**To:** Design
**Subject:** Kick-off, extending dining table

Our customers in small flats eat as four on most days and as six at weekends. They have no cupboard for loose table parts. We want a plain white dining table that extends, at 10,000 a year.

**Size**
- Closed, it must fit a 1,350 x 850 mm corner and seat four, with 600 mm of edge each.
- Opening must add at least 300 mm of length, so that both ends become places.
- It is used with chairs whose seats are 430 to 470 mm high. Leave at least 130 mm for thighs above the highest seat, and put the top no more than 360 mm above the lowest.

**Use**
- One adult converts it alone, with nothing to fetch and no hand force above 60 N.
- Closed or open, it must stay put when someone pulls an end with 200 N.
- Gaps and steps in the top: 0.5 mm at most, both empty and with 100 N leaning on a joint.

**Loads**
- 1,000 N anywhere over the frame, closed or open, without lasting damage.
- Open, it must not tip with 400 N placed 50 mm in from an end.

**Surroundings**
- Heated rooms, spills, daily wiping with a damp cloth.

**Delivery**
- It ships with the legs off. The buyer fits them with one ordinary hand tool.
- Complete mass: 34 kg at most, for two people on a staircase.

**Cost**
- Factory cost: 120 euros at most, packed.

Processes and suppliers are open. Please come back with a layout, the load path for the open table, and a list of what has to be proved on first samples.

**Design reasoning**

## What the brief fixes

Two places of 600 mm make a side of 1,200 mm. A width of 750 mm gives an end sitter room. An extra 330 mm brings the open length to 1,530 mm.

The loads that decide sizes are:
- 1,000 N at the middle joint, closed
- 1,000 N on the added surface, open
- 400 N near an open end
- 200 N along the table

## Where the extra length lives

| Choice | Options | Decision |
|---|---|---|
| Added surface | Two leaves drawn from the ends; one leaf in the middle | Middle. End leaves each need their own runners through the end aprons |
| Middle leaf | Folding; one piece | One piece. A folded leaf is 36 mm thick, lowers the frame by 18 mm and adds a joint to the top |
| Lift | Swinging links; upright guides | Guides. A 40 mm link ending upright drifts √(40² − 21²) = 34 mm while lifting 19 mm, and the gap beside the leaf is only 13 mm |
| Halves | Free; linked | Linked. The leaf stays in the middle of the frame, so both halves must move equally |

The top splits across the middle, and the 330 mm leaf lies under the joint. Strips under the rim continue the leaf's thickness, so the closed table's edge looks two boards deep all round. A full second layer would add about 8.7 litres of board, or 6.5 kg at 750 kg/m³, so only the rim is doubled.

## Board: cost against mass

Solid beech for the top would strain the cost limit. Faced chipboard is lighter than MDF, but the meeting ends are bevelled, and its coarse core would lie open there. I choose 18 mm MDF, lacquered white, for the leaf, strips, aprons and bearers. Halves of MDF would bring the table to 35.7 kg and give too much at the joints, as the check shows, so they are of 18 mm poplar plywood, lacquered alike.

## Getting the leaf past the halves

Each meeting end has a 15 mm, 45 degree bevel underneath, which leaves a 3 mm nose. The leaf can therefore start to rise before the noses have cleared its edges. Without the bevel, the lift would start about 10 mm later and the halves would need that much more travel.

The leaf rests on two steel channels and rises on four M8 guides with springs. Each spring has 1 mm wire, an 11 mm mean diameter and 24 coils:
- Rate: 81,500 × 1⁴ / (8 × 11³ × 24) = 0.32 N/mm.
- Stored, at 35 mm from 114 mm free: 25 N each, 101 N in all.
- Raised, at 54 mm: 77 N in all, against about 56 N of leaf and channels.

The leaf rises 19 mm, until ledges on the channels meet the halves' undersides. Only board thickness then decides how flush it lies.

## One finger, two jobs

No bracket can hang from a half where it covers the leaf. The steel carriers are therefore screwed on further out and reach back under it with a low tail, which ends in a finger.

Closed, the carriers' lower edges hold the leaf's pins down. From about 155 mm of travel the pins climb a ramp under the finger, and at 175 mm they are free. Rubber buffers stop the halves at 178 mm. Pushed back 13 mm against the leaf, the halves bring the fingers under the pins, which then carry the leaf. Open, a load on the leaf thus runs through channels, pins and fingers to the carriers, and from there through slides, long aprons and corner brackets to the legs.

With 1,000 N over one pin, the finger sees 1,000 × 4.1 / (2.5 × 7.4² / 6) = 180 MPa. Hence 2.5 mm S355.

## Running and locking

Each half runs on two bought 45 x 300 ball slides on the long aprons. PTFE strips on the aprons' upper edges, 0.5 mm clear of the halves, take heavy loads at the ends. A loop of 1.2 mm wire rope runs round two pulleys, with one run clamped to each half.

A lever behind each end apron swings a blade up into a notched plate under the half, with one notch for closed and one for open. The notch has an 8 degree face that draws the half inward. It holds itself if friction exceeds tan 8° = 0.14.

If one catch is left locked and the other half is pulled with 200 N, the rope puts 400 N on a pulley. Two screws hold each pulley's base plate.

## Frame and loose legs

Closed, a heavy load at the joint presses the halves onto the leaf (0.5 mm) and the leaf onto the long aprons (1 mm). If one 92 x 18 mm apron took all of it, bending would be 1,000 × 1,020 / 4 / (18 × 92² / 6) = 10 MPa.

Each leg seats on the ends of two aprons. Two M8 studs pass through a steel corner bracket, so eight nuts and a 13 mm spanner fit all four legs.

The legs lean out by 6.7 degrees along and across the table, which puts the middles of the feet 8 mm outside the top's edge. With 1,000 N on one foot, the lower stud, 67 mm below the leg's top, would see 1,000 × 128 / 67 = 1.9 kN if it held alone; to be tested.

## Materials and processes at 10,000 a year

| Pieces | Material | Process | What it asks of the shape |
|---|---|---|---|
| Halves | 18 mm poplar plywood, lacquered | Sanded to the leaf's thickness, sawn, routed, filled at the bevel, drilled | All holes from the underside |
| Leaf | 18 mm MDF, lacquered | Sawn, routed, drilled | All holes from the underside |
| Strips | 18 mm MDF, lacquered | Sawn, drilled, countersunk | Symmetric, so there are no hands |
| Aprons, bearers | 18 mm MDF, lacquered | Routed, drilled; bearer ends drilled in a jig | Kerfs half the thickness deep |
| Legs | Beech, painted | Sawn, foot turned, head routed | Symmetric about the diagonal: one leg for all corners |
| Corner brackets | S235, 3 mm, zinc plated | Progressive die | One thickness, plain bends |
| Carriers | S355, 2.5 mm, zinc plated | Blanked, tapped, bent | One blank, bent either way for the two hands |
| Leaf brackets, catch plates, levers | S235, 2 and 3 mm, zinc plated | Blanked, bent | Rounded corners |
| Lift pins | C10C, zinc plated | Cold headed, riveted | Soft steel |
| Lift springs | Spring steel | Coiled | Must run on a guide, or they buckle |
| Leaf pads | Felt | Die cut | Flat rectangles |

Bought: slides, rope, pulleys, clamp bolts, guides, tee nuts, buffers, dowels, glides, ABS edge band and fasteners. One 4 x 16 flange-head screw holds slides, carriers, catch plates, pulleys and leaf brackets.

## Building it from the inside out

1. Dowel the bearers between the long aprons. Fit the tee nuts and outer rails.
2. Rivet the pins, screw the brackets to the leaf, catch the springs on their guides and screw the guides down.
3. Run the carriers in from the open ends. Add pulleys, corner brackets and end aprons with their catches.
4. Build up the halves and screw them to the carriers.
5. Thread and tighten the rope with the top closed, then set the catch plates.
6. Fit studs and glides to the legs. The buyer bolts the legs on.

## Check against the brief

| Target | Verdict |
|---|---|
| Closed within 1,350 x 850 mm, 600 mm a place | Met: the top is 1,200 x 750 mm, and the feet stand within 1,270 x 820 mm |
| At least 300 mm longer | Met: 330 mm |
| Thigh room 130 mm | Met: 150 mm, under the tee nuts at 620.5 mm |
| Top at most 360 mm above the lowest seat | Met: 752 − 430 = 322 mm |
| One adult, at most 60 N | Pressing the leaf down: 101 − 56 = 45 N plus friction. Sliding: estimated 50 N. Glide strips of 2 mm would sit tight in places and take 60 N or a little more, so they are 1.5 mm thick and touch only under heavy loads. To be tested |
| Holds a 200 N pull | Lever at 53 MPa; the wedge's friction is to be tested. If it falls short, the notch's face needs a smaller angle |
| Gaps and steps 0.5 mm, empty | 0.2 mm between bare boards, less the lacquer; flush if the boards are equally thick. To be checked on samples |
| The same, with 100 N leaning | Expected miss until shown otherwise: with MDF halves, estimated 0.6 to 0.7 mm closed, up to 0.6 mm open. The halves are therefore of a stiffer board, poplar plywood, sanded to the leaf's thickness and filled at the bevel, where its plies lie open. What the joints still give, and which way the face grain should run, has to be worked out and tested |
| 1,000 N over the frame | Closed: to be tested. Open: missed. The slides alone carry the leaf, and 1,000 N over one slide is 4.5 times its half of the pair's 45 kg running rating. Slides that bear 1,000 N each must replace them, at more cost and mass; which ones fit between apron and leaf has to be worked out |
| No tipping with 400 N | Met: 400 × 0.107 = 43 N m against 30.9 × 9.81 × 0.608 = 184 N m |
| Spills and wiping | Lacquer and edge band; to be tested, on the plywood halves also for face plies that crack and show through |
| Heated rooms | Not shown. How far dry air shrinks and warps the plywood halves and the MDF leaf has to be worked out against the 0.5 mm at the joints |
| Legs fitted with one tool | Met: 13 mm spanner |
| 34 kg | Met with the present slides: 30.9 kg. MDF halves would make it 35.7 kg; plywood at 450 kg/m³ saves 16.0 litres × 0.3 = 4.8 kg. Stronger slides may take back 34 − 30.9 = 3.1 kg at most; to be weighed |
| 120 euros | Not costed. MDF, bought slides, symmetric pieces and the shared screw serve it; plywood halves and stronger slides strain it |

Other weak spots:
- Under heavy loads the joints are expected to step by 1 to 3 mm and spring back; to be tested.
- There is a catch at each end, so the user walks round the table.
- 1,000 N on the very end of the open table leaves little margin against tipping: 157 N m against 30.9 × 9.81 × 0.608 = 184 N m. With the feet 40 mm further in, under the top, it would be 197 N m against 172 N m, and the table would tip.
- The feet therefore stand out up to 35 mm beyond the closed top, where toes can catch them. This stays open: those who set the brief have to say whether the feet should go in under the top, at that risk of tipping.

## What is to be done next

The model that follows doesn't have the stronger slides yet. Both steps hold up its release.

1. Choose the slides and fit the carriers, leaf brackets and rope to them.
2. Calculate the joints with the plywood halves, then weigh and cost the table.

To be proved on first samples:
- Hand forces, and the wedge's friction under 200 N
- Gaps and steps, empty and with 100 N, also after weeks in dry, heated air
- 1,000 N over the frame, closed and open, and on one foot
- Lacquer and edge band under spills and wiping

design.py (build123d, millimetres) builds the pieces and their assembly, and ends with product, the parts list, where each made piece names the folder of its shop programs. Its other words: bodies: what moves as one, the first standing still; joins: how the copies of a body hold; joints: a tree, each at 0 in the pose drawn; stops: copies that meet at the end of a range; couples: gears, screws, belts and cables; followers: pushed along until they touch; springs: their two ends; cables: drawn only; order: each copy with the way it comes from, and how far; show: about six seconds of the product at work; carries: the load of its use; yearly: how many are made in a year; spec: the ratings, loads, sizes and flows of such a product. Part 1 of 2:

FILE: design.py
import math

from build123d import *


# Top
LENGTH, WIDTH, HEIGHT = 1200, 750, 750
BOARD = 18
BAND = 1  # edge band: off the roll onto the bare, glued-up edge, and trimmed flush there
JOINT = 0.2  # between the halves, and between half and raised leaf: two films of lacquer
BEVEL = 15  # at 45 degrees under each meeting end: the leaf's edge rises and sinks through it
LEAF_L, LEAF_GAP = 330, 1  # the gap lies beside and above the stored leaf
STRIP_W, END_STRIP_W = 65, 40
CROSS_STRIP_L, CROSS_STRIP_H = 470, 35  # on edge under the middle of a half: stiffens it and meets the buffers
LEAF_PAD, LEAF_PAD_X, LEAF_PAD_Y = (120, 30, 0.5), 100, 260  # felt under the halves: meets the stored leaf under load
GLIDE_PAD, GLIDE_PAD_X, GLIDE_GAP = (150, 10, 1.5), 430, 0.5  # PTFE on the long aprons, flush with their outer face; met only under heavy loads
GLIDE_D, GLIDE_T = 40, 2  # under each foot
HALF_X, HALF_Y = LENGTH / 2 - BAND, WIDTH / 2 - BAND
STRIP_X = LEAF_L / 2 + LEAF_GAP
LONG_STRIP_L, END_STRIP_L = HALF_X - STRIP_X, 2 * (HALF_Y - STRIP_W)
STRIP_SCREW_END = 50
HALF_Z = GLIDE_T + HEIGHT - BOARD  # underside of the halves
RISE = BOARD + LEAF_GAP
LEAF_Z = HALF_Z - RISE  # underside of the stored leaf
OPEN = LEAF_L / 2 + JOINT / 2  # each half's way out, when it stands against the raised leaf

# Frame and legs
APRON_H, APRON_INSET, APRON_END = 92, 55, 90  # outer face and ends, in from the edge of the top
APRON_Z = HALF_Z - BOARD - GLIDE_GAP - GLIDE_PAD[2] - APRON_H
INNER_X, INNER_Y = LENGTH / 2 - APRON_INSET - BOARD, WIDTH / 2 - APRON_INSET - BOARD
LONG_APRON_L, END_APRON_L = LENGTH - 2 * APRON_END, WIDTH - 2 * APRON_END
LEG_D, LEG_EASE, LEG_TRIM = 55, 9, 4  # the level foot lies the trim above the end of the eased edge
SPLAY, FOOT_INSET = 6.7, -8  # lean, and middle of the foot in from the edge (it stands outside); both are the same across the table
LEAN = math.tan(math.radians(SPLAY))
LEG_H, LEG_FLAT = APRON_Z + APRON_H - GLIDE_T, APRON_END - FOOT_INSET
FLAT_H, RUN_OUT = APRON_H + 2, 12  # the flats on the leg's head, and the degrees at which they run out below the apron
BEARER_X, BEARER_W = 184, 56  # lying flat, flush with the aprons' lower edge
DOWEL_D, DOWEL_L, DOWEL_PITCH, DOWEL_FACE, DOWEL_EDGE = 8, 30, 32, 12, 20  # and hole depths
CORNER_T, CORNER_H, CORNER_LIP = 3, 86, 8.5  # corner bracket
CORNER_KNEE, CORNER_SCREW, CORNER_WING = 22, 46, 63  # along the apron from the inside corner
CORNER_FACE = (CORNER_KNEE + CORNER_T / 2) / math.sqrt(2) + CORNER_T / 2  # the nuts' seat, along the diagonal
CORNER_DRAW = 1.5  # between bracket and leg, so that the nuts (3 N m) draw the leg onto the aprons
LEG_SEAT = (APRON_INSET + BOARD - FOOT_INSET) * math.sqrt(2) + CORNER_FACE - CORNER_T - CORNER_DRAW
LEG_FLATS = [(180, LEG_FLAT), (270, LEG_FLAT), (225, LEG_SEAT)]  # direction, and distance from the middle of the foot
CORNER_ROWS, WING_ROWS = [-21, 21], [-28, 0, 28]  # bolts and screws about the middle of the apron
KERF_W, KERF_D, KERF_EASE = 4, 9, 2.5  # takes the bracket's lip
STUD_D, STUD_IN, STUD_OUT = 8, 34, 26  # hanger bolt M8 x 60
NUT_FLATS, NUT_H, NUT_FLANGE, NUT_EDGE = 13, 8, 17.9, 1.2  # serrated flange nut DIN 6923
STUD_PILOT, STUD_DEPTH, STUD_HOLE = 6, 36, 9
STUD_Z = [LEG_H - APRON_H / 2 + row for row in CORNER_ROWS]
FLANGE_R = 3  # corners of bent flanges
PILOT, PILOT_DEPTH, SCREW_HOLE, SINK, SHEET_HOLE = 3, 15.5, 4.5, 8, 5  # for 4 and 4.2 mm screws
FITTING_D, FITTING_L, FITTING_HEAD, FITTING_HEAD_H = 4, 16, 9.5, 2  # one flange-head screw for all fittings
SET_HOLE = 5.5  # under its head, halves, leaf and catch plates can be set 0.75 each way

# Slides: ball-bearing slides 45 x 300 on the long aprons, two to a half
TRAVEL = 178
SLIDE_X, SLIDE_Z, SLIDE_AJAR = 320, 690, 2  # outer end and middle; never quite shut, so that the halves meet first
SLIDE_L, SLIDE_DEEP, SLIDE_T, SLIDE_BALL, SLIDE_BALL_Z = 300, 12.7, 1.2, 3.5, 7.6
RAILS = [(45, 0, 10.9), (37.4, 3.4, 11.3), (29.8, SLIDE_DEEP, 5.2)]  # outer, middle and inner: height, back and lips
OUTER_HOLES, INNER_HOLES = [37, 165, 261], [35, 150, 265]  # back from the outer end
RAIL_SCREW = (4, 5, 8, 3.1)  # M4 x 5 and its head, in tapped holes of the carrier
BUFFER_D, BUFFER_T, BUFFER_Y, BUFFER_Z = 16, 8, 120, 705  # on the end aprons: they stop the opening halves
CROSS_STRIP_X = INNER_X - BUFFER_T - TRAVEL - BOARD / 2
CARRIER_T, CARRIER_RADII, CARRIER_FLANGE, CARRIER_SCREW_IN = 2.5, 2, 34, 17  # bend radius in thicknesses
CARRIER_TAIL, CARRIER_EDGE, CARRIER_NECK = 22, 16, 27  # from the slide's middle: the tail's top, its lower edge, and the edge over the leg
CARRIER_X = [22, LEAF_L / 2 + 10, 302, 330, 400]  # tail, start of the flange, foot and top of the neck, end
CARRIER_SCREW_X = [220, 250, 320, 387]
CARRIER_Y = INNER_Y - SLIDE_DEEP
RAIL_SCREW_X = [SLIDE_X + SLIDE_AJAR - back for back in INNER_HOLES]

# Synchroniser: a loop of wire rope on the front apron; its upper run is clamped to one half and its lower run to the other
ROPE_D, PULLEY_X, PULLEY_Z = 1.2, 427, 652
PULLEY_D, PULLEY_PITCH, PULLEY_W, PULLEY_OUT = 22, 18, 6, 8  # the groove stands so far out from the apron
HUB_D, HUB_RIM, HUB_L, HUB_PLAY = 8, 11, 12, 0.2
BASE_L, BASE_W, BASE_T, BASE_PITCH = 60, 20, 2, 45  # the hub is riveted to a plate with two screws in line with the rope
HUB_TAIL, HUB_TAIL_H = 7.6, 2  # its rivet head, behind the plate, sits in a dowel-sized hole of the apron
ANCHOR_X, ANCHOR_D, ANCHOR_L, ANCHOR_HEAD, ANCHOR_HEAD_H, ANCHOR_HOLE = 228, 5, 9, 9, 7.5, 5.3  # clamp bolt M5
ANCHOR_CROSS = 2.5  # its cross hole: in the right one, the rope's two ends pass each other and are pulled taut
ANCHOR_NUT = (8, 4.7, ANCHOR_D)  # across flats, height, thread
LUG_W, LUG_END = 24, 8  # the carrier's lug for it
RUN_Z = [PULLEY_Z + PULLEY_PITCH / 2, PULLEY_Z - PULLEY_PITCH / 2]
ROPE_Y = INNER_Y - PULLEY_OUT

# Lift: the leaf rises plumb on four sprung guides, until the ledges of its two brackets meet the halves' undersides.
# Each carrier ends in a finger. A pin of the leaf runs under it while the leaf is stored, and rests on it when raised.
BRACKET_T, BRACKET_H, BRACKET_TOP, BRACKET_FOOT = 2, 32, 70, 26  # a channel under each edge of the leaf
LEDGE_X, BRACKET_SCREW_X, BRACKET_SCREW_Y = 200, 140, [-250, -125, 0, 125, 250]
TAB_W, TAB_IN, TAB_END, TAB_GAP = 44, 6, 14, 2.5  # its end tabs: from the web, below the pin, from the carrier
PIN_X, PIN_D, PIN_L, PIN_TAIL, PIN_EDGE, RIVET_PLAY = 180, 10, 5.6, 7, 0.4, 0.1  # greased
UPSET_D, UPSET_H = 1.5, 0.2  # the pin's set end, in tail diameters
FINGER_LAP, FINGER_TIP, FINGER_PLAY, RAMP_L = 5, 4, 0.1, 16  # past the raised pin's middle; the ramp lies under the tip
GUIDE_Y, GUIDE_D, GUIDE_L, GUIDE_HEAD, GUIDE_HOLE = 230, 8, 80, 13, 9  # the plain shank of a screw M8 x 80
GUIDE_SPARE, GUIDE_WINDOW = 1, 14  # under its head with the leaf raised; the hole that lets the head in
TEE_FLANGE, TEE_T, TEE_BARREL, TEE_H, TEE_HOLE = 22, 1.5, 9.8, 15, 10  # tee nut M8 x 15
SPRING_D, SPRING_WIRE, SPRING_COILS, SPRING_FREE = 12, 1, 24, 114
TAB_Y = CARRIER_Y - CARRIER_T - TAB_GAP
PIN_Z = SLIDE_Z - CARRIER_EDGE - PIN_D / 2
PIN_DROP = LEAF_Z - PIN_Z
FINGER_X, FINGER_Z = PIN_X - OPEN - FINGER_LAP, RISE - PIN_D - FINGER_PLAY - CARRIER_EDGE
SPRING_Z = APRON_Z + BOARD + NUT_H
SPRING_L = LEAF_Z - BRACKET_H - SPRING_Z
GUIDE_Z = HALF_Z - BRACKET_H + BRACKET_T + GUIDE_SPARE

# Catches: a lever behind each end apron swings up into a notch of the half's catch plate, closed or open, and wedges it inward
LEVER_T, LEVER_W, LEVER_L, LEVER_Y, LEVER_Z, LEVER_SWING = 3, 20, 64, 42, 688, 20  # its handle ends at the apron's lower edge
BLADE_Z, BLADE_L, BLADE_H, BLADE_PAST = 722, 20, 12, 6
GRIP_L, GRIP_H, STOP_R, STOP_HEAD = 28, 18, 24, 8  # the handle's finger tab, and the screw that stops it
PIVOT_D, PIVOT_L, PIVOT_HEAD, PIVOT_HEAD_H, PIVOT_HOLE = 6, 30, 14.5, 2, 6.4  # connector bolt M6 x 30
WAVE_WASHER, WAVE_GAP, PIVOT_NUT = (12, 6.4, 0.5), 0.6, (10, 7, PIVOT_D)
CATCH_T, CATCH_H, CATCH_FLANGE, CATCH_SCREW_IN = 2, 17.5, 26, 15
CATCH_X, CATCH_SCREW_X = [345, 545], [375, 440, 505]
NOTCH_W, NOTCH_TOP, NOTCH_LEAD, WEDGE = 7, 7, 2, 8  # the wedge's angle locks itself and draws 0.5 each way

ABOVE, BELOW = (Align.CENTER, Align.CENTER, Align.MIN), (Align.CENTER, Align.CENTER, Align.MAX)
SIDES = (-1, 1)


def strip_holes(length):
    return [(side * (length / 2 - STRIP_SCREW_END), 0) for side in (-1, 0, 1)]


def wing_holes(inner):
    return [(side * (inner - CORNER_SCREW), APRON_H / 2 + row) for side in SIDES for row in WING_ROWS]


def notch(x):
    """Its sloping face meets the blade at x."""
    face = [(x + (HALF_Z - depth - BLADE_Z) * math.tan(math.radians(WEDGE)), -depth, 1) for depth in (CATCH_H - NOTCH_LEAD, NOTCH_TOP)]
    return [(face[0][0] - NOTCH_LEAD, -CATCH_H, 1), *face, (x + NOTCH_W, -NOTCH_TOP, 1), (x + NOTCH_W, -CATCH_H, 1)]


# Places on the underside of a half and of the leaf, and on the faces of aprons and bearers
LONG_STRIPS = [Pos(STRIP_X + LONG_STRIP_L / 2, side * (HALF_Y - STRIP_W / 2), BOARD) for side in SIDES]
END_STRIP = Pos(HALF_X - END_STRIP_W / 2, 0, BOARD) * Rot(0, 0, 90)
CROSS_STRIP = Pos(CROSS_STRIP_X, 0, CROSS_STRIP_H) * Rot(0, 0, 90)
STRIP_SCREWS = [strip * Pos(at) for strip in LONG_STRIPS for at in strip_holes(LONG_STRIP_L)]
STRIP_SCREWS += [END_STRIP * Pos(at) for at in strip_holes(END_STRIP_L)]
CROSS_SCREWS = [CROSS_STRIP * Pos(at) for at in strip_holes(CROSS_STRIP_L)]
CARRIER_HOLES = [(x, side * (CARRIER_Y - CARRIER_SCREW_IN)) for side in SIDES for x in CARRIER_SCREW_X]
CATCH_HOLES = [(x, CATCH_T / 2 - CATCH_SCREW_IN) for x in CATCH_SCREW_X]
HALF_HOLES = CARRIER_HOLES + CATCH_HOLES + [(at.position.X, at.position.Y) for at in STRIP_SCREWS + CROSS_SCREWS]
LEAF_HOLES = [(-side * BRACKET_SCREW_X, y) for side in SIDES for y in BRACKET_SCREW_Y]
DOWEL_Y = [side * DOWEL_PITCH / 2 for side in SIDES]
DOWEL_HOLES = [(side * BEARER_X + y, BOARD / 2) for side in SIDES for y in DOWEL_Y]
SLIDE_HOLES = [(side * (SLIDE_X - back), SLIDE_Z - APRON_Z) for side in SIDES for back in OUTER_HOLES]
PULLEYS = [(side * PULLEY_X, PULLEY_Z - APRON_Z) for side in SIDES]
BASE_HOLES = [(side * BASE_PITCH / 2, 0) for side in SIDES]
PULLEY_HOLES = [(x + along, y) for x, y in PULLEYS for along, _ in BASE_HOLES]
GUIDE_HOLES = [(side * GUIDE_Y, 0) for side in SIDES]
PIVOT = (LEVER_Y, LEVER_Z - APRON_Z)
LEVER_STOP = tuple(Vector(PIVOT) + Vector((LEVER_W + STOP_HEAD) / 2, -STOP_R).rotate(Axis.Z, LEVER_SWING))[:2]
STUDS = [Plane((0, 0, z), z_dir=(-1, -1, 0)).offset(LEG_SEAT) for z in STUD_Z]

# Outlines of the cut pieces: corners as x, y, radius
LONG_BAND = [(JOINT / 2, BOARD, 0), (JOINT / 2, BEVEL, 0), (JOINT / 2 + BEVEL, 0, 0), (STRIP_X, 0, 0),
             (STRIP_X, -BOARD, 0), (LENGTH / 2, -BOARD, 0), (LENGTH / 2, BOARD, 0)]
CARRIER_BEND, LUG_Z = HALF_Z - SLIDE_Z - (1 + CARRIER_RADII) * CARRIER_T, RUN_Z[1] - LUG_END - SLIDE_Z
FINGER = [(CARRIER_X[0], FINGER_Z, 5.5), (FINGER_X, FINGER_Z, 1.8), (FINGER_X, FINGER_Z - FINGER_TIP, 2), (FINGER_X + RAMP_L, -CARRIER_EDGE, 15)]
LUG = [(ANCHOR_X + side * LUG_W / 2, z, 5) for side, z in ((-1, -CARRIER_EDGE), (-1, LUG_Z), (1, LUG_Z), (1, -CARRIER_EDGE))]
CARRIER = [(CARRIER_X[1], CARRIER_TAIL, 10), (CARRIER_X[0], CARRIER_TAIL, 5), *FINGER, *LUG,
           (CARRIER_X[2], -CARRIER_EDGE, 5), (CARRIER_X[3], CARRIER_NECK, 5), (CARRIER_X[4], CARRIER_NECK, 3)]
CATCH = [(CATCH_X[0], -CATCH_H, 3), *notch(INNER_X - LEVER_T - OPEN), *notch(INNER_X - LEVER_T), (CATCH_X[1], -CATCH_H, 3)]
TIP_X, TIP_Y = -LEVER_Y - BLADE_PAST, BLADE_Z - LEVER_Z
LEVER = [(LEVER_W / 2, 8, 10), (TIP_X + BLADE_L, TIP_Y, 5), (TIP_X, TIP_Y, 3), (TIP_X, TIP_Y - BLADE_H, 5),
         (-LEVER_W / 2, -8, 8), (-LEVER_W / 2, -LEVER_L, 5)]
GRIP_BEND, GRIP_Y = LEVER_W / 2 + LEVER_T, [-LEVER_L, GRIP_L - LEVER_L]
GRIP_ROOT = (LEVER_W / 2, GRIP_Y[1], 2)


def outline(corners):
    with BuildSketch() as sketch:
        Polygon(*[(x, y) for x, y, _ in corners], align=None)
        for x, y, radius in corners:
            if radius:
                fillet(sketch.vertices().sort_by_distance((x, y, 0))[0], radius)
    return sketch.sketch


def bent_section(middle, thickness, radii=1):
    """Section of a sheet along its middle line, bent at an inside radius of so many thicknesses."""
    with BuildSketch() as section:
        with BuildLine():
            FilletPolyline(*middle, radius=(radii + 0.5) * thickness)
        trace(line_width=thickness)
    return section.sketch


def flange(length, width, thickness, radii=1):
    """Bent toward +y off a web that lies between y = 0 and its thickness; the top face is at z = 0."""
    middle = [(thickness / 2, -(radii + 2) * thickness), (thickness / 2, -thickness / 2), (width, -thickness / 2)]
    with BuildPart() as part:
        with BuildSketch(Plane.YZ):
            add(bent_section(middle, thickness, radii))
        extrude(amount=length / 2, both=True)
        fillet(part.edges().filter_by(Axis.Z).group_by(Axis.Y)[-1], FLANGE_R)
    return part.part


def make_top_half():
    """Underside up, like the leaf."""
    with BuildPart() as half:
        with Locations((JOINT / 2, 0)):
            Box(HALF_X - JOINT / 2, 2 * HALF_Y, BOARD, align=(Align.MIN, Align.CENTER, Align.MAX))
        chamfer(half.edges().group_by(Axis.Z)[-1].sort_by(Axis.X)[0], BEVEL)
        with Locations(*HALF_HOLES):
            Hole(PILOT / 2, PILOT_DEPTH)
    return half.part


def make_leaf():
    with BuildPart() as leaf:
        Box(LEAF_L, 2 * HALF_Y, BOARD, align=BELOW)
        with Locations(*LEAF_HOLES):
            Hole(PILOT / 2, PILOT_DEPTH)
    return leaf.part


def strip(length, width, height):
    with BuildPart() as part:
        Box(length, width, height, align=BELOW)
        with Locations(*strip_holes(length)):
            CounterSinkHole(SCREW_HOLE / 2, SINK / 2, counter_sink_angle=90)
    return part.part


def make_long_strip():
    return strip(LONG_STRIP_L, STRIP_W, BOARD)


def make_end_strip():
    return strip(END_STRIP_L, END_STRIP_W, BOARD)


def make_cross_strip():
    return strip(CROSS_STRIP_L, BOARD, CROSS_STRIP_H)


def make_long_band():
    with BuildPart() as band:
        with BuildSketch():
            add(outline(LONG_BAND))
        extrude(amount=BAND)
    return band.part


def sheet(length, width, thickness):
    with BuildPart() as part:
        Box(length, width, thickness, align=ABOVE)
    return part.part


def make_end_band():
    return sheet(2 * HALF_Y, 2 * BOARD, BAND)


def make_leaf_band():
    return sheet(LEAF_L, BOARD, BAND)


def make_leaf_pad():
    return sheet(*LEAF_PAD)


def make_glide_pad():
    return sheet(*GLIDE_PAD)


def apron(length, inner):
    """Inner face up, lower edge on y = 0. The kerf's near edge is chamfered to clear the bracket's bend."""
    wall = inner - CORNER_WING + CORNER_T / 2
    kerf = [(wall + KERF_EASE, 0), (wall - KERF_W, 0), (wall - KERF_W, -KERF_D), (wall, -KERF_D), (wall, -KERF_EASE)]
    with BuildPart() as part:
        Box(length, APRON_H, BOARD, align=(Align.CENTER, Align.MIN, Align.MAX))
        with BuildSketch(Plane.XZ):
            Polygon(*kerf, align=None)
            mirror(about=Plane.YZ)
        extrude(amount=-APRON_H, mode=Mode.SUBTRACT)
        with Locations(*wing_holes(inner)):
            Hole(PILOT / 2, PILOT_DEPTH)
    return part.part


def make_long_apron():
    with BuildPart() as part:
        add(apron(LONG_APRON_L, INNER_X))
        with Locations(*SLIDE_HOLES, *PULLEY_HOLES):
            Hole(PILOT / 2, PILOT_DEPTH)
        with Locations(*DOWEL_HOLES, *PULLEYS):
            Hole(DOWEL_D / 2, DOWEL_FACE)
    return part.part


def make_end_apron():
    with BuildPart() as part:
        add(apron(END_APRON_L, INNER_Y))
        with Locations(PIVOT):
            Hole(PIVOT_HOLE / 2)
        with Locations(LEVER_STOP):
            Hole(PILOT / 2, PILOT_DEPTH)
    return part.part


def make_bearer():
    with BuildPart() as bearer:
        Box(2 * INNER_Y, BEARER_W, BOARD, align=BELOW)
        with Locations(*GUIDE_HOLES):
            Hole(TEE_HOLE / 2)
        with Locations(*[Pos(side * INNER_Y, y, -BOARD / 2) * Rot(0, 90, 0) for side in SIDES for y in DOWEL_Y]):
            Hole(DOWEL_D / 2, DOWEL_EDGE)
    return bearer.part

def make_leg():
    """Stands on its foot and leans toward -x and -y; two upright flats seat the aprons' ends, and the third faces the bracket."""
    with BuildPart() as leg:
        with BuildSketch(Plane((0, 0, 0), z_dir=(-LEAN, -LEAN, 1)).offset(-LEG_TRIM)):
            Circle(LEG_D / 2)
        extrude(amount=LEG_H + LEG_D)
        fillet(leg.faces().sort_by(Axis.Z)[0].edges(), LEG_EASE)
        split(bisect_by=Plane.XY, keep=Keep.TOP)
        split(bisect_by=Plane.XY.offset(LEG_H), keep=Keep.BOTTOM)
        for angle, distance in LEG_FLATS:
            with BuildSketch(Plane(Rot(0, 0, angle) * Pos(distance, 0, LEG_H - FLAT_H) * Rot(90, 0, 0))):
                Polygon((0, 0), (LEG_D, -LEG_D / math.tan(math.radians(RUN_OUT))), (LEG_D, FLAT_H), (0, FLAT_H), align=None)
            extrude(amount=2 * LEG_D, both=True, mode=Mode.SUBTRACT)
        with Locations(*STUDS):
            Hole(STUD_PILOT / 2, STUD_DEPTH)
    return leg.part


def make_corner_bracket():
    """The origin is where the aprons' inner faces would meet."""
    wing = [(-CORNER_WING, CORNER_LIP), (-CORNER_WING, -CORNER_T / 2), (-CORNER_KNEE, -CORNER_T / 2)]
    with BuildPart() as bracket:
        with BuildSketch():
            add(bent_section(wing + [(y, x) for x, y in wing[::-1]], CORNER_T))
        extrude(amount=CORNER_H / 2, both=True)
        with Locations(*[Plane((0, 0, row), z_dir=(-1, -1, 0)).offset(CORNER_FACE) for row in CORNER_ROWS]):
            Hole(STUD_HOLE / 2, 2 * CORNER_T)
        for row in WING_ROWS:
            with Locations(Pos(-CORNER_SCREW, 0, row) * Rot(90, 0, 0), Pos(0, -CORNER_SCREW, row) * Rot(0, 90, 0)):
                Hole(SHEET_HOLE / 2, 2 * CORNER_T)
    return bracket.part

def make_right_carrier():
    """The slide's inner rail lies on the +y face, along z = 0; the low tail passes under the stored leaf."""
    start, end = CARRIER_X[1], CARRIER_X[4]
    with BuildPart() as carrier:
        with BuildSketch(Plane.XZ):
            add(outline(CARRIER + [(end, CARRIER_BEND, 0), (start, CARRIER_BEND, 0)]))
            with Locations(*[(x, 0) for x in RAIL_SCREW_X]):
                Circle(RAIL_SCREW[0] / 2, mode=Mode.SUBTRACT)
            with Locations(*[(ANCHOR_X, z - SLIDE_Z) for z in RUN_Z]):
                Circle(ANCHOR_HOLE / 2, mode=Mode.SUBTRACT)
        extrude(amount=CARRIER_T, dir=(0, -1, 0))
        with Locations(Pos((start + end) / 2, 0, HALF_Z - SLIDE_Z) * Rot(0, 0, 180)):
            add(flange(end - start, CARRIER_FLANGE, CARRIER_T, CARRIER_RADII))
        with Locations(*[(x, -CARRIER_SCREW_IN, HALF_Z - SLIDE_Z) for x in CARRIER_SCREW_X]):
            Hole(SET_HOLE / 2)
    return carrier.part


def make_left_carrier():
    return mirror(make_right_carrier(), Plane.XZ)


def make_leaf_bracket():
    """A channel along x, open toward -y, with its top on z = 0 and its back on y = 0; a tab hangs from each end."""
    t = BRACKET_T
    middle = [(-BRACKET_TOP, -t / 2), (-t / 2, -t / 2), (-t / 2, t / 2 - BRACKET_H), (-BRACKET_FOOT, t / 2 - BRACKET_H)]
    with BuildPart() as bracket:
        with BuildSketch(Plane.YZ):
            add(bent_section(middle, t))
        extrude(amount=TAB_Y - 2 * t, both=True)
        fillet(bracket.edges().filter_by(Axis.Z).filter_by(lambda edge: edge.center().Y < -2 * t), FLANGE_R)
        with Locations(*[Plane((side * TAB_Y, -TAB_IN - TAB_W / 2, 0), (0, -side, 0), (side, 0, 0)) for side in SIDES]):
            add(flange(TAB_W, PIN_DROP + TAB_END, t))
        with Locations(Pos(0, PIN_X - LEDGE_X, -PIN_DROP) * Rot(0, 90, 0)):
            Hole((PIN_TAIL + RIVET_PLAY) / 2)
        with Locations(*[(x, BEARER_X - LEDGE_X) for x, _ in GUIDE_HOLES]):
            CounterBoreHole(GUIDE_HOLE / 2, GUIDE_WINDOW / 2, t)
        with Locations(*[(x, BRACKET_SCREW_X - LEDGE_X) for x in BRACKET_SCREW_Y]):
            Hole(SET_HOLE / 2)
    return bracket.part


def make_lift_pin():
    """As set: the pin stands on z = 0 and its tail is upset behind the tab."""
    with BuildPart() as pin:
        Cylinder(PIN_D / 2, PIN_L, align=ABOVE)
        chamfer(pin.edges().sort_by(Axis.Z)[-1], PIN_EDGE)
        Cylinder(PIN_TAIL / 2, BRACKET_T, align=BELOW)
        with Locations((0, 0, -BRACKET_T)):
            Cylinder(UPSET_D * PIN_TAIL / 2, UPSET_H * PIN_TAIL, align=BELOW)
    return pin.part


def ring(outside, bore, length):
    with BuildPart() as part:
        Cylinder(outside / 2, length, align=ABOVE)
        Hole(bore / 2)
    return part.part


def make_lift_spring():
    return ring(SPRING_D, SPRING_D - 2 * SPRING_WIRE, SPRING_L)


def make_catch_plate():
    """The notched web hangs from a flange whose top is on z = 0."""
    start, end = CATCH_X
    with BuildPart() as plate:
        with BuildSketch(Plane.XZ):
            add(outline(CATCH + [(end, -2 * CATCH_T, 0), (start, -2 * CATCH_T, 0)]))
        extrude(amount=CATCH_T, dir=(0, 1, 0))
        with Locations(((start + end) / 2, 0)):
            add(flange(end - start, CATCH_FLANGE, CATCH_T))
        with Locations(*[(x, CATCH_SCREW_IN) for x in CATCH_SCREW_X]):
            Hole(SET_HOLE / 2)
    return plate.part


def make_catch_lever():
    """Locked, with its pivot at the origin and the handle hanging plumb."""
    with BuildPart() as lever:
        with BuildSketch():
            add(outline([*LEVER, *[(GRIP_BEND, y, 0) for y in GRIP_Y], GRIP_ROOT]))
            Circle(PIVOT_HOLE / 2, mode=Mode.SUBTRACT)
        extrude(amount=LEVER_T, dir=(0, 0, 1))
        with Locations(Plane((GRIP_BEND + 2 * LEVER_T, sum(GRIP_Y) / 2, 0), (0, 1, 0), (1, 0, 0))):
            add(flange(GRIP_L, GRIP_H, LEVER_T))
    return lever.part


def rail(k, start, end):
    """A channel of the slide, whose outer end lies at x = 0 and whose back lies on z = 0."""
    height, back, lip = RAILS[k]
    with BuildPart() as part:
        with BuildSketch(Plane.YZ.offset(start)):
            with Locations((0, (back + lip) / 2)):
                Rectangle(height, abs(lip - back))
            with Locations((0, (back + lip) / 2 + math.copysign(SLIDE_T, lip - back))):
                Rectangle(height - 2 * SLIDE_T, abs(lip - back), mode=Mode.SUBTRACT)
        extrude(amount=end - start)
    return part.part


def ball_rows(k, x):
    """Between rail k and the next."""
    return [Pos(x, side * (RAILS[k][0] + RAILS[k + 1][0] - 2 * SLIDE_T) / 4, SLIDE_BALL_Z) * Rot(0, 90, 0) for side in SIDES]


def make_outer_rail():
    # The middle rail is drawn shut and in one with it, and the rows of balls as bars
    with BuildPart() as part:
        add([rail(0, -SLIDE_L, 0), rail(1, 3 - SLIDE_L, -1)])
        with Locations(*ball_rows(0, -0.74 * SLIDE_L), *ball_rows(1, -0.26 * SLIDE_L)):
            Cylinder(SLIDE_BALL / 2, 0.44 * SLIDE_L)
        with Locations(*[(-back, 0, SLIDE_DEEP) for back in OUTER_HOLES]):
            CounterBoreHole(SCREW_HOLE / 2, FITTING_HEAD / 2 + 0.25, SLIDE_DEEP - SLIDE_T)
    return part.part


def make_inner_rail():
    with BuildPart() as part:
        add(rail(2, 3 - SLIDE_L, 0))
        with Locations(*ball_rows(1, 0)):
            Cylinder(SLIDE_BALL / 2 + 0.05, 2 * SLIDE_L, mode=Mode.SUBTRACT)
        with Locations(*[(-back, 0) for back in INNER_HOLES]):
            Hole(SCREW_HOLE / 2)
    return part.part


def turned(*profile):
    with BuildPart() as part:
        with BuildSketch(Plane.XZ):
            Polygon(*profile, align=None)
        revolve(axis=Axis.Z)
    return part.part


def make_pulley():
    bore, rim, root, w = (HUB_D + HUB_PLAY) / 2, PULLEY_D / 2, (PULLEY_PITCH - ROPE_D) / 2, PULLEY_W / 2
    half = [(bore, w), (rim, w), (rim, w - 1), (root, ROPE_D / 2)]
    return turned(*half, *[(r, -z) for r, z in half[::-1]])


def make_pulley_hub():
    low, high = PULLEY_OUT - PULLEY_W / 2 - HUB_PLAY, PULLEY_OUT + PULLEY_W / 2 + HUB_PLAY
    with BuildPart() as hub:
        with BuildSketch():
            RectangleRounded(BASE_L, BASE_W, FLANGE_R)
        extrude(amount=BASE_T)
        with Locations(*BASE_HOLES):
            Hole(SCREW_HOLE / 2)
        add(turned((0, 0), (HUB_RIM / 2, 0), (HUB_RIM / 2, low), (HUB_D / 2, low), (HUB_D / 2, high),
                   (HUB_RIM / 2, high), (HUB_RIM / 2, HUB_L), (0, HUB_L)))
        Cylinder(HUB_TAIL / 2, HUB_TAIL_H, align=BELOW)
        chamfer(hub.edges().sort_by(Axis.Z)[0], HUB_TAIL_H / 4)
    return hub.part


def bolt(d, length, head, head_h):
    return turned((0, -length), (d / 2, -length), (d / 2, 0), (head / 2, 0), (head / 2, 0.7 * head_h), (0.4 * head, head_h), (0, head_h))


def make_anchor_bolt():
    """Its nut draws the rope in the cross hole against a grooved collar, which is drawn as part of the head."""
    with BuildPart() as part:
        add(bolt(ANCHOR_D, ANCHOR_L, ANCHOR_HEAD, ANCHOR_HEAD_H))
        with Locations(Pos(0, 0, ROPE_Y - CARRIER_Y) * Rot(0, 90, 0)):
            Hole(ANCHOR_CROSS / 2)
    return part.part


def make_fitting_screw():
    d, head = FITTING_D, FITTING_HEAD
    return turned((0, -FITTING_L), (d / 2, 1.2 * d - FITTING_L), (d / 2, 0), (head / 2, 0), (head / 2, FITTING_HEAD_H / 2),
                  (0.3 * head, FITTING_HEAD_H), (0, FITTING_HEAD_H))


def make_tee_nut():
    # Its four prongs are left off
    return turned((GUIDE_D / 2, TEE_T - TEE_H), (TEE_BARREL / 2, TEE_T - TEE_H), (TEE_BARREL / 2, 0), (TEE_FLANGE / 2, 0),
                  (TEE_FLANGE / 2, TEE_T), (GUIDE_D / 2, TEE_T))


def make_pan_screw(d, length):
    return turned((0, -length), (0.1 * d, -length), (d / 2, 0.8 * d - length), (d / 2, 0), (0.95 * d, 0),
                  (0.95 * d, 0.5 * d), (0.6 * d, 0.83 * d), (0, 0.83 * d))


def make_wood_screw(d, length):
    return turned((0, -length), (d / 2, 1.2 * d - length), (d / 2, -d / 2), (d, 0), (0, 0))


def make_hanger_bolt():
    # The plain middle is drawn as wood thread
    return turned((0, -STUD_IN), (STUD_D / 2, STUD_D - STUD_IN), (STUD_D / 2, STUD_OUT), (0, STUD_OUT))


def make_dowel():
    return turned((0, 0), (DOWEL_D / 2 - 1, 0), (DOWEL_D / 2 - 0.025, 1), (DOWEL_D / 2 - 0.025, DOWEL_L - 1),
                  (DOWEL_D / 2 - 1, DOWEL_L), (0, DOWEL_L))


def make_buffer():
    return turned((0, -BUFFER_T), (0.42 * BUFFER_D, -BUFFER_T), (BUFFER_D / 2, 0), (0, 0))


def make_floor_glide():
    return turned((0, -GLIDE_T), (GLIDE_D / 2, -GLIDE_T), (GLIDE_D / 2, 0), (0, 0))


def make_nut(flats, height, thread):
    with BuildPart() as nut:
        with BuildSketch():
            RegularPolygon(flats / 2, 6, major_radius=False)
        extrude(amount=height)
        Hole(thread / 2)
    return nut.part


def make_flange_nut():
    # Its teeth are left off
    return make_nut(NUT_FLATS, NUT_H, STUD_D) + ring(NUT_FLANGE, STUD_D, NUT_EDGE)


UPRIGHT, FLIP = Rot(90, 0, 0), Rot(180, 0, 0)
TURNS = [Rot(0, 0, 0), Rot(0, 0, 180)]  # right and left, or back and front
CORNERS = [((1, 1), 0), ((-1, 1), 90), ((-1, -1), 180), ((1, -1), 270)]
GUIDES = [(way * BEARER_X, y) for way in (1, -1) for y, _ in GUIDE_HOLES]
SLIDES = [turn * Pos(SLIDE_X, side * INNER_Y, SLIDE_Z) * Rot(90 * side, 0, 0) for turn in TURNS for side in SIDES]

if __name__ == "__main__":
    halves = [turn * Pos(0, 0, HALF_Z) * FLIP for turn in TURNS]
    leaf = Pos(0, 0, LEAF_Z) * FLIP
    long_aprons = [turn * Pos(0, INNER_Y, APRON_Z) * UPRIGHT for turn in TURNS]
    end_aprons = [turn * Rot(0, 0, -90) * Pos(0, INNER_X, APRON_Z) * UPRIGHT for turn in TURNS]
    feet = [Pos(x * (LENGTH / 2 - FOOT_INSET), y * (WIDTH / 2 - FOOT_INSET), GLIDE_T) * Rot(0, 0, a) for (x, y), a in CORNERS]
    corners = [Pos(x * INNER_X, y * INNER_Y, APRON_Z + APRON_H / 2) * Rot(0, 0, a) for (x, y), a in CORNERS]
    nut_seats = [at * Plane((0, 0, row), z_dir=(-1, -1, 0)).offset(CORNER_FACE).location for at in corners for row in CORNER_ROWS]
    wing_screws = [at * Pos(x, y, CORNER_T) for at in long_aprons for x, y in wing_holes(INNER_X)]
    wing_screws += [at * Pos(x, y, CORNER_T) for at in end_aprons for x, y in wing_holes(INNER_Y)]
    pulleys = [long_aprons[1] * Pos(at) for at in PULLEYS]
    anchors = [Pos(way * ANCHOR_X, -CARRIER_Y, z) * UPRIGHT for way, z in zip((1, -1), RUN_Z)]
    pins = [turn * Pos(PIN_X, side * TAB_Y, PIN_Z) * Rot(-90 * side, 0, 0) for turn in TURNS for side in SIDES]
    pivots = [at * Pos(PIVOT) for at in end_aprons]

    top_half, long_strip, end_strip, bearer, leg = make_top_half(), make_long_strip(), make_end_strip(), make_bearer(), make_leg()
    long_band, corner_bracket, leaf_bracket = make_long_band(), make_corner_bracket(), make_leaf_bracket()
    outer_rail, inner_rail = make_outer_rail(), make_inner_rail()
    screw, fitting_screw, strip_screw, flange_nut = make_pan_screw(4.2, 16), make_fitting_screw(), make_wood_screw(4, 30), make_flange_nut()

    assembly = Compound(children=[
        *[at * top_half for at in halves],  # Top half
        leaf * make_leaf(),  # Leaf-1
        *[half * at * long_strip for half in halves for at in LONG_STRIPS],  # Long strip
        *[half * END_STRIP * end_strip for half in halves],  # End strip
        *[half * CROSS_STRIP * make_cross_strip() for half in halves],  # Cross strip
        *[turn * Pos(0, y, HALF_Z) * UPRIGHT * long_band for turn in TURNS for y in (-HALF_Y, HALF_Y + BAND)],  # Long band
        *[turn * Pos(HALF_X, 0, HALF_Z) * Rot(0, 90, 90) * make_end_band() for turn in TURNS],  # End band
        *[turn * Pos(0, -HALF_Y, LEAF_Z + BOARD / 2) * UPRIGHT * make_leaf_band() for turn in TURNS],  # Leaf band
        *[half * Pos(LEAF_PAD_X, side * LEAF_PAD_Y) * make_leaf_pad() for half in halves for side in SIDES],  # Leaf pad
        *[at * make_long_apron() for at in long_aprons],  # Long apron
        *[at * make_end_apron() for at in end_aprons],  # End apron
        *[turn * Pos(BEARER_X, 0, APRON_Z + BOARD) * Rot(0, 0, 90) * bearer for turn in TURNS],  # Bearer
        *[at * Pos(x, y, 1 - DOWEL_FACE) * make_dowel() for at in long_aprons for x, y in DOWEL_HOLES],  # Dowel
        *[at * Pos(side * GLIDE_PAD_X, APRON_H, GLIDE_PAD[1] / 2 - BOARD) * Rot(-90, 0, 0) * make_glide_pad() for at in long_aprons for side in SIDES],  # Glide pad
        *[at * corner_bracket for at in corners],  # Corner bracket
        *[at * leg for at in feet],  # Leg
        *[at * make_floor_glide() for at in feet],  # Floor glide
        *[at * stud.location * make_hanger_bolt() for at in feet for stud in STUDS],  # Hanger bolt
        *[at * flange_nut for at in nut_seats],  # Leg nut
        *[at * outer_rail for at in SLIDES],  # Outer rail
        *[at * Pos(SLIDE_AJAR, 0) * inner_rail for at in SLIDES],  # Inner rail
        *[at * Pos(side * BUFFER_Y, BUFFER_Z - APRON_Z) * FLIP * make_buffer() for at in end_aprons for side in SIDES],  # Buffer
        *[turn * Pos(0, CARRIER_Y, SLIDE_Z) * make_right_carrier() for turn in TURNS],  # Right carrier
        *[turn * Pos(0, -CARRIER_Y, SLIDE_Z) * make_left_carrier() for turn in TURNS],  # Left carrier
        *[at * Pos(0, 0, PULLEY_OUT) * make_pulley() for at in pulleys],  # Pulley
        *[at * make_pulley_hub() for at in pulleys],  # Pulley hub
        *[at * make_anchor_bolt() for at in anchors],  # Anchor bolt
        *[at * Pos(0, 0, -CARRIER_T) * FLIP * make_nut(*ANCHOR_NUT) for at in anchors],  # Anchor nut
        *[turn * Pos(LEDGE_X, 0, LEAF_Z) * Rot(0, 0, -90) * leaf_bracket for turn in TURNS],  # Leaf bracket
        *[at * make_lift_pin() for at in pins],  # Lift pin
        *[Pos(x, y, SPRING_Z) * make_lift_spring() for x, y in GUIDES],  # Lift spring
        *[Pos(x, y, GUIDE_Z) * bolt(GUIDE_D, GUIDE_L, GUIDE_HEAD, GUIDE_D) for x, y in GUIDES],  # Guide bolt
        *[Pos(x, y, APRON_Z + BOARD) * flange_nut for x, y in GUIDES],  # Guide nut

        *[Pos(x, y, APRON_Z) * FLIP * make_tee_nut() for x, y in GUIDES],  # Tee nut
        *[turn * Pos(0, -CATCH_T / 2, HALF_Z) * make_catch_plate() for turn in TURNS],  # Catch plate
        *[at * make_catch_lever() for at in pivots],  # Catch lever
        *[at * Pos(0, 0, -BOARD) * FLIP * bolt(PIVOT_D, PIVOT_L, PIVOT_HEAD, PIVOT_HEAD_H) for at in pivots],  # Catch bolt
        *[at * Pos(0, 0, LEVER_T) * ring(*WAVE_WASHER) for at in pivots],  # Catch washer
        *[at * Pos(0, 0, LEVER_T + WAVE_GAP) * make_nut(*PIVOT_NUT) for at in pivots],  # Catch nut
        *[at * Pos(LEVER_STOP) * make_pan_screw(4.2, 13) for at in end_aprons],  # Stop screw
        *[half * at * strip_screw for half in halves for at in STRIP_SCREWS],  # Strip screw
        *[half * at * make_wood_screw(4, 50) for half in halves for at in CROSS_SCREWS],  # Cross screw
        *[half * Pos(x, y, CARRIER_T) * fitting_screw for half in halves for x, y in CARRIER_HOLES],  # Carrier screw
        *[half * Pos(x, y, CATCH_T) * fitting_screw for half in halves for x, y in CATCH_HOLES],  # Catch screw
        *[leaf * Pos(x, y, BRACKET_T) * fitting_screw for x, y in LEAF_HOLES],  # Leaf screw
        *[at * Pos(-back, 0, SLIDE_T) * fitting_screw for at in SLIDES for back in OUTER_HOLES],  # Slide screw

        *[at * Pos(x - SLIDE_X, 0, SLIDE_DEEP - SLIDE_T) * FLIP * bolt(*RAIL_SCREW) for at in SLIDES for x in RAIL_SCREW_X],  # Rail screw
        *[long_aprons[1] * Pos(x, y, BASE_T) * fitting_screw for x, y in PULLEY_HOLES],  # Pulley screw
        *[at * screw for at in wing_screws],  # Corner screw
    ])


def copies(name, *numbers):
    return [f"{name}-{n}" for n in numbers]


def share(name, count, k=0):
    """The k-th lot of so many copies."""
    return copies(name, *range(k * count + 1, (k + 1) * count + 1))


def put(names, way=None, travel=40):
    return {"put": names, "from": way, "travel": travel} if way else {"put": names}


def made(name, material, finish, **more):
    return {name: {"folder": name.lower().replace(" ", "_"), "material": material, "finish": finish, **more}}


def steel(name, grams, *threads):
    """A bought part; each thread as male, diameter, pitch, and from and to along its axis."""
    return {"bought": name, "material": ZINC, "finish": ZINC, "grams": grams,
            "threads": [{"male": male, "d": d, "pitch": pitch, "from": [0, 0, a], "to": [0, 0, b]} for male, d, pitch, a, b in threads]}


UP, DOWN, FRONT, BACK = [0, 0, 1], [0, 0, -1], [0, -1, 0], [0, 1, 0]
WHITE, ZINC = "#e6e5e0 paint", "zinc steel"
SLIDE, PULLEY = "three-rail ball slide 45 x 12.7 x 300, 45 kg a pair", "nylon wire-rope pulley 22 x 6 on a steel base plate 60 x 20"
FLANGE_NUT = steel("serrated flange nut M8, class 8, zinc plated, DIN 6923", 8, (False, STUD_D, 1.25, 0, NUT_H))
FITTING = steel("flange-head chipboard screw 4 x 16, zinc steel", 1.7, (True, FITTING_D, -1.8, 0, -FITTING_L))
pieces, bodies, joins, joints, stops, order = {}, {"frame": []}, [], [], [], []

for name in ("Top half", "Leaf", "Long strip", "End strip", "Cross strip", "Long apron", "End apron", "Bearer"):
    pieces |= made(name, "poplar plywood" if name == "Top half" else "MDF", WHITE)
for name, way in (("Right carrier", -1), ("Left carrier", 1)):
    pieces |= made(name, "structural steel S355", ZINC, threads=[
        {"male": False, "d": RAIL_SCREW[0], "pitch": 0.7, "from": [x, 0, 0], "to": [x, way * CARRIER_T, 0]} for x in RAIL_SCREW_X])
for name in ("Leaf bracket", "Corner bracket", "Catch plate", "Catch lever"):
    pieces |= made(name, "mild steel S235", ZINC)
pieces |= made("Leg", "beech", WHITE) | made("Leaf pad", "felt", "white felt")
pieces |= made("Lift pin", "cold-heading steel C10C", ZINC, set=True) | made("Lift spring", "spring steel", "blackened steel")
for name in ("Long band", "End band", "Leaf band"):
    pieces[name] = {"bought": "hot-melt ABS edge band, 1 mm, off the roll", "material": "ABS", "finish": "#e6e5e0 plastic"}
pieces |= {
    "Dowel": {"bought": "beech glue dowel 8 x 30", "material": "beech", "finish": "beech", "grams": 1},
    "Floor glide": {"bought": "self-adhesive felt glide 40 x 2", "material": "felt", "finish": "white felt", "grams": 1},
    "Glide pad": {"bought": "self-adhesive PTFE glide strip 150 x 10 x 1.5, etched back", "material": "PTFE", "finish": "white plastic", "grams": 5},
    "Hanger bolt": steel("hanger bolt M8 x 60, zinc steel", 15, (True, STUD_D, 1.25, 0, STUD_OUT), (True, STUD_D, -3.6, 0, -STUD_IN)),
    "Outer rail": steel(SLIDE, 313), "Inner rail": steel(SLIDE, 122),
    "Pulley": {"bought": PULLEY, "material": "PA6", "finish": "white plastic", "grams": 2}, "Pulley hub": steel(PULLEY, 24),
    "Anchor bolt": steel("wire-rope clamp bolt M5 with 2.5 mm cross hole, zinc steel", 5, (True, ANCHOR_D, 0.8, 0, -ANCHOR_L)),
    "Tee nut": steel("tee nut M8 x 15, four prongs, steel", 7, (False, GUIDE_D, 1.25, TEE_T - TEE_H, TEE_T)),
    "Catch bolt": steel("furniture connector bolt M6 x 30, 4 mm hex socket, zinc steel", 7, (True, PIVOT_D, 1, -2, -PIVOT_L)),
    "Leg nut": FLANGE_NUT, "Guide nut": FLANGE_NUT, "Anchor nut": {"bought": "ISO4032 M5"}, "Catch nut": {"bought": "ISO7040 M6"},
    "Guide bolt": {"bought": "ISO4762 M8x80"}, "Catch washer": {"bought": "DIN137 M6"}, "Buffer": {"bought": "FOOT 16x8"},
    "Carrier screw": FITTING, "Catch screw": FITTING, "Leaf screw": FITTING, "Slide screw": FITTING, "Pulley screw": FITTING,
    "Strip screw": {"bought": "WOOD 4x30"}, "Cross screw": {"bought": "WOOD 4x50"}, "Rail screw": {"bought": "ISO7045 M4x5"},
    "Corner screw": {"bought": "TAPPING 4.2x16"}, "Stop screw": {"bought": "TAPPING 4.2x13"},
}

# The halves, each on two slides and wedged home by a catch, closed or open. The rope makes them move together.
FREED = {"right catch": LEVER_SWING, "left catch": LEVER_SWING}
for k, (hand, way) in enumerate((("right", 1), ("left", -1))):
    half, lever, n = f"Top half-{k + 1}", f"Catch lever-{k + 1}", k + 1
    glued = [*share("Long strip", 2, k), *share("Long band", 2, k), *share("Leaf pad", 2, k), f"End strip-{n}", f"Cross strip-{n}", f"End band-{n}"]
    bodies[f"{hand} half"] = [half, *glued, f"Left carrier-{n}", f"Right carrier-{n}", f"Catch plate-{n}", f"Anchor bolt-{n}", f"Anchor nut-{n}",
                              *share("Inner rail", 2, k), *share("Rail screw", 6, k), *share("Strip screw", 9, k),
                              *share("Cross screw", 3, k), *share("Carrier screw", 8, k), *share("Catch screw", 3, k)]
    bodies |= {f"{hand} catch": [lever], f"{hand} pulley": [f"Pulley-{n}"]}
    joins += [[name, half, "glue"] for name in glued]
    joints += [{"name": f"{hand} catch", "type": "hinge", "on": "frame", "moves": f"{hand} catch", "axis": [-way, 0, 0],
                "at": [way * INNER_X, -way * LEVER_Y, LEVER_Z], "range": [0, LEVER_SWING], "holds_by": [f"Catch washer-{n}", lever]},
               {"name": f"{hand} half", "type": "slide", "on": "frame", "moves": f"{hand} half", "axis": [way, 0, 0],
                "at": [way * SLIDE_X / 2, 0, SLIDE_Z], "range": [0, TRAVEL], "after": FREED, "holds_by": [lever, f"Catch plate-{n}"]},
               {"name": f"{hand} pulley", "type": "hinge", "on": "frame", "moves": f"{hand} pulley", "axis": BACK,
                "at": [way * PULLEY_X, -ROPE_Y, PULLEY_Z]}]
    stops += [{"joint": f"{hand} catch", "at": 0, "between": [lever, f"Catch plate-{n}"]},
              {"joint": f"{hand} catch", "at": LEVER_SWING, "between": [lever, f"Stop screw-{n}"]},
              {"joint": f"{hand} half", "at": TRAVEL, "between": [f"Cross strip-{n}", f"Buffer-{2 * k + 1}"]}]
stops += [{"joint": "right half", "at": 0, "between": share("Top half", 2)}]
couples = [{"follows": "left half", "drive": "right half", "ratio": 1, "cable": True}]
rope = []
for way, hand, (out, back) in ((1, "right", RUN_Z), (-1, "left", RUN_Z[::-1])):
    rope += [[f"{hand} half", [way * ANCHOR_X, -ROPE_Y, out], [way, 0, 0]], ["frame", [way * PULLEY_X, -ROPE_Y, out], [way, 0, 0]],
             ["frame", [way * (PULLEY_X + PULLEY_PITCH / 2), -ROPE_Y, PULLEY_Z], [0, 0, -way]], ["frame", [way * PULLEY_X, -ROPE_Y, back], [-way, 0, 0]]]

# The leaf. To stow it, the halves are pulled right out, and it is pressed down by hand until the fingers pass over its pins.
bodies["leaf"] = ["Leaf-1", *share("Leaf band", 2), *share("Leaf bracket", 2), *share("Lift pin", 4), *share("Leaf screw", 10)]
joins += [[name, "Leaf-1", "glue"] for name in share("Leaf band", 2)]
joints += [{"name": "lift", "type": "slide", "on": "frame", "moves": "leaf", "axis": UP, "at": [0, 0, LEAF_Z], "range": [0, RISE]}]
stops += [{"joint": "lift", "at": RISE, "between": ["Leaf bracket-1", "Top half-1"]}]
followers = [{"joint": "lift", "between": ["Lift pin-1", "Left carrier-1"], "toward": 1}]
springs = [{"copy": f"Lift spring-{n}", "from": ["frame", [x, y, SPRING_Z]], "to": ["leaf", [x, y, SPRING_Z + SPRING_L]]}
           for n, (x, y) in enumerate(GUIDES, 1)]
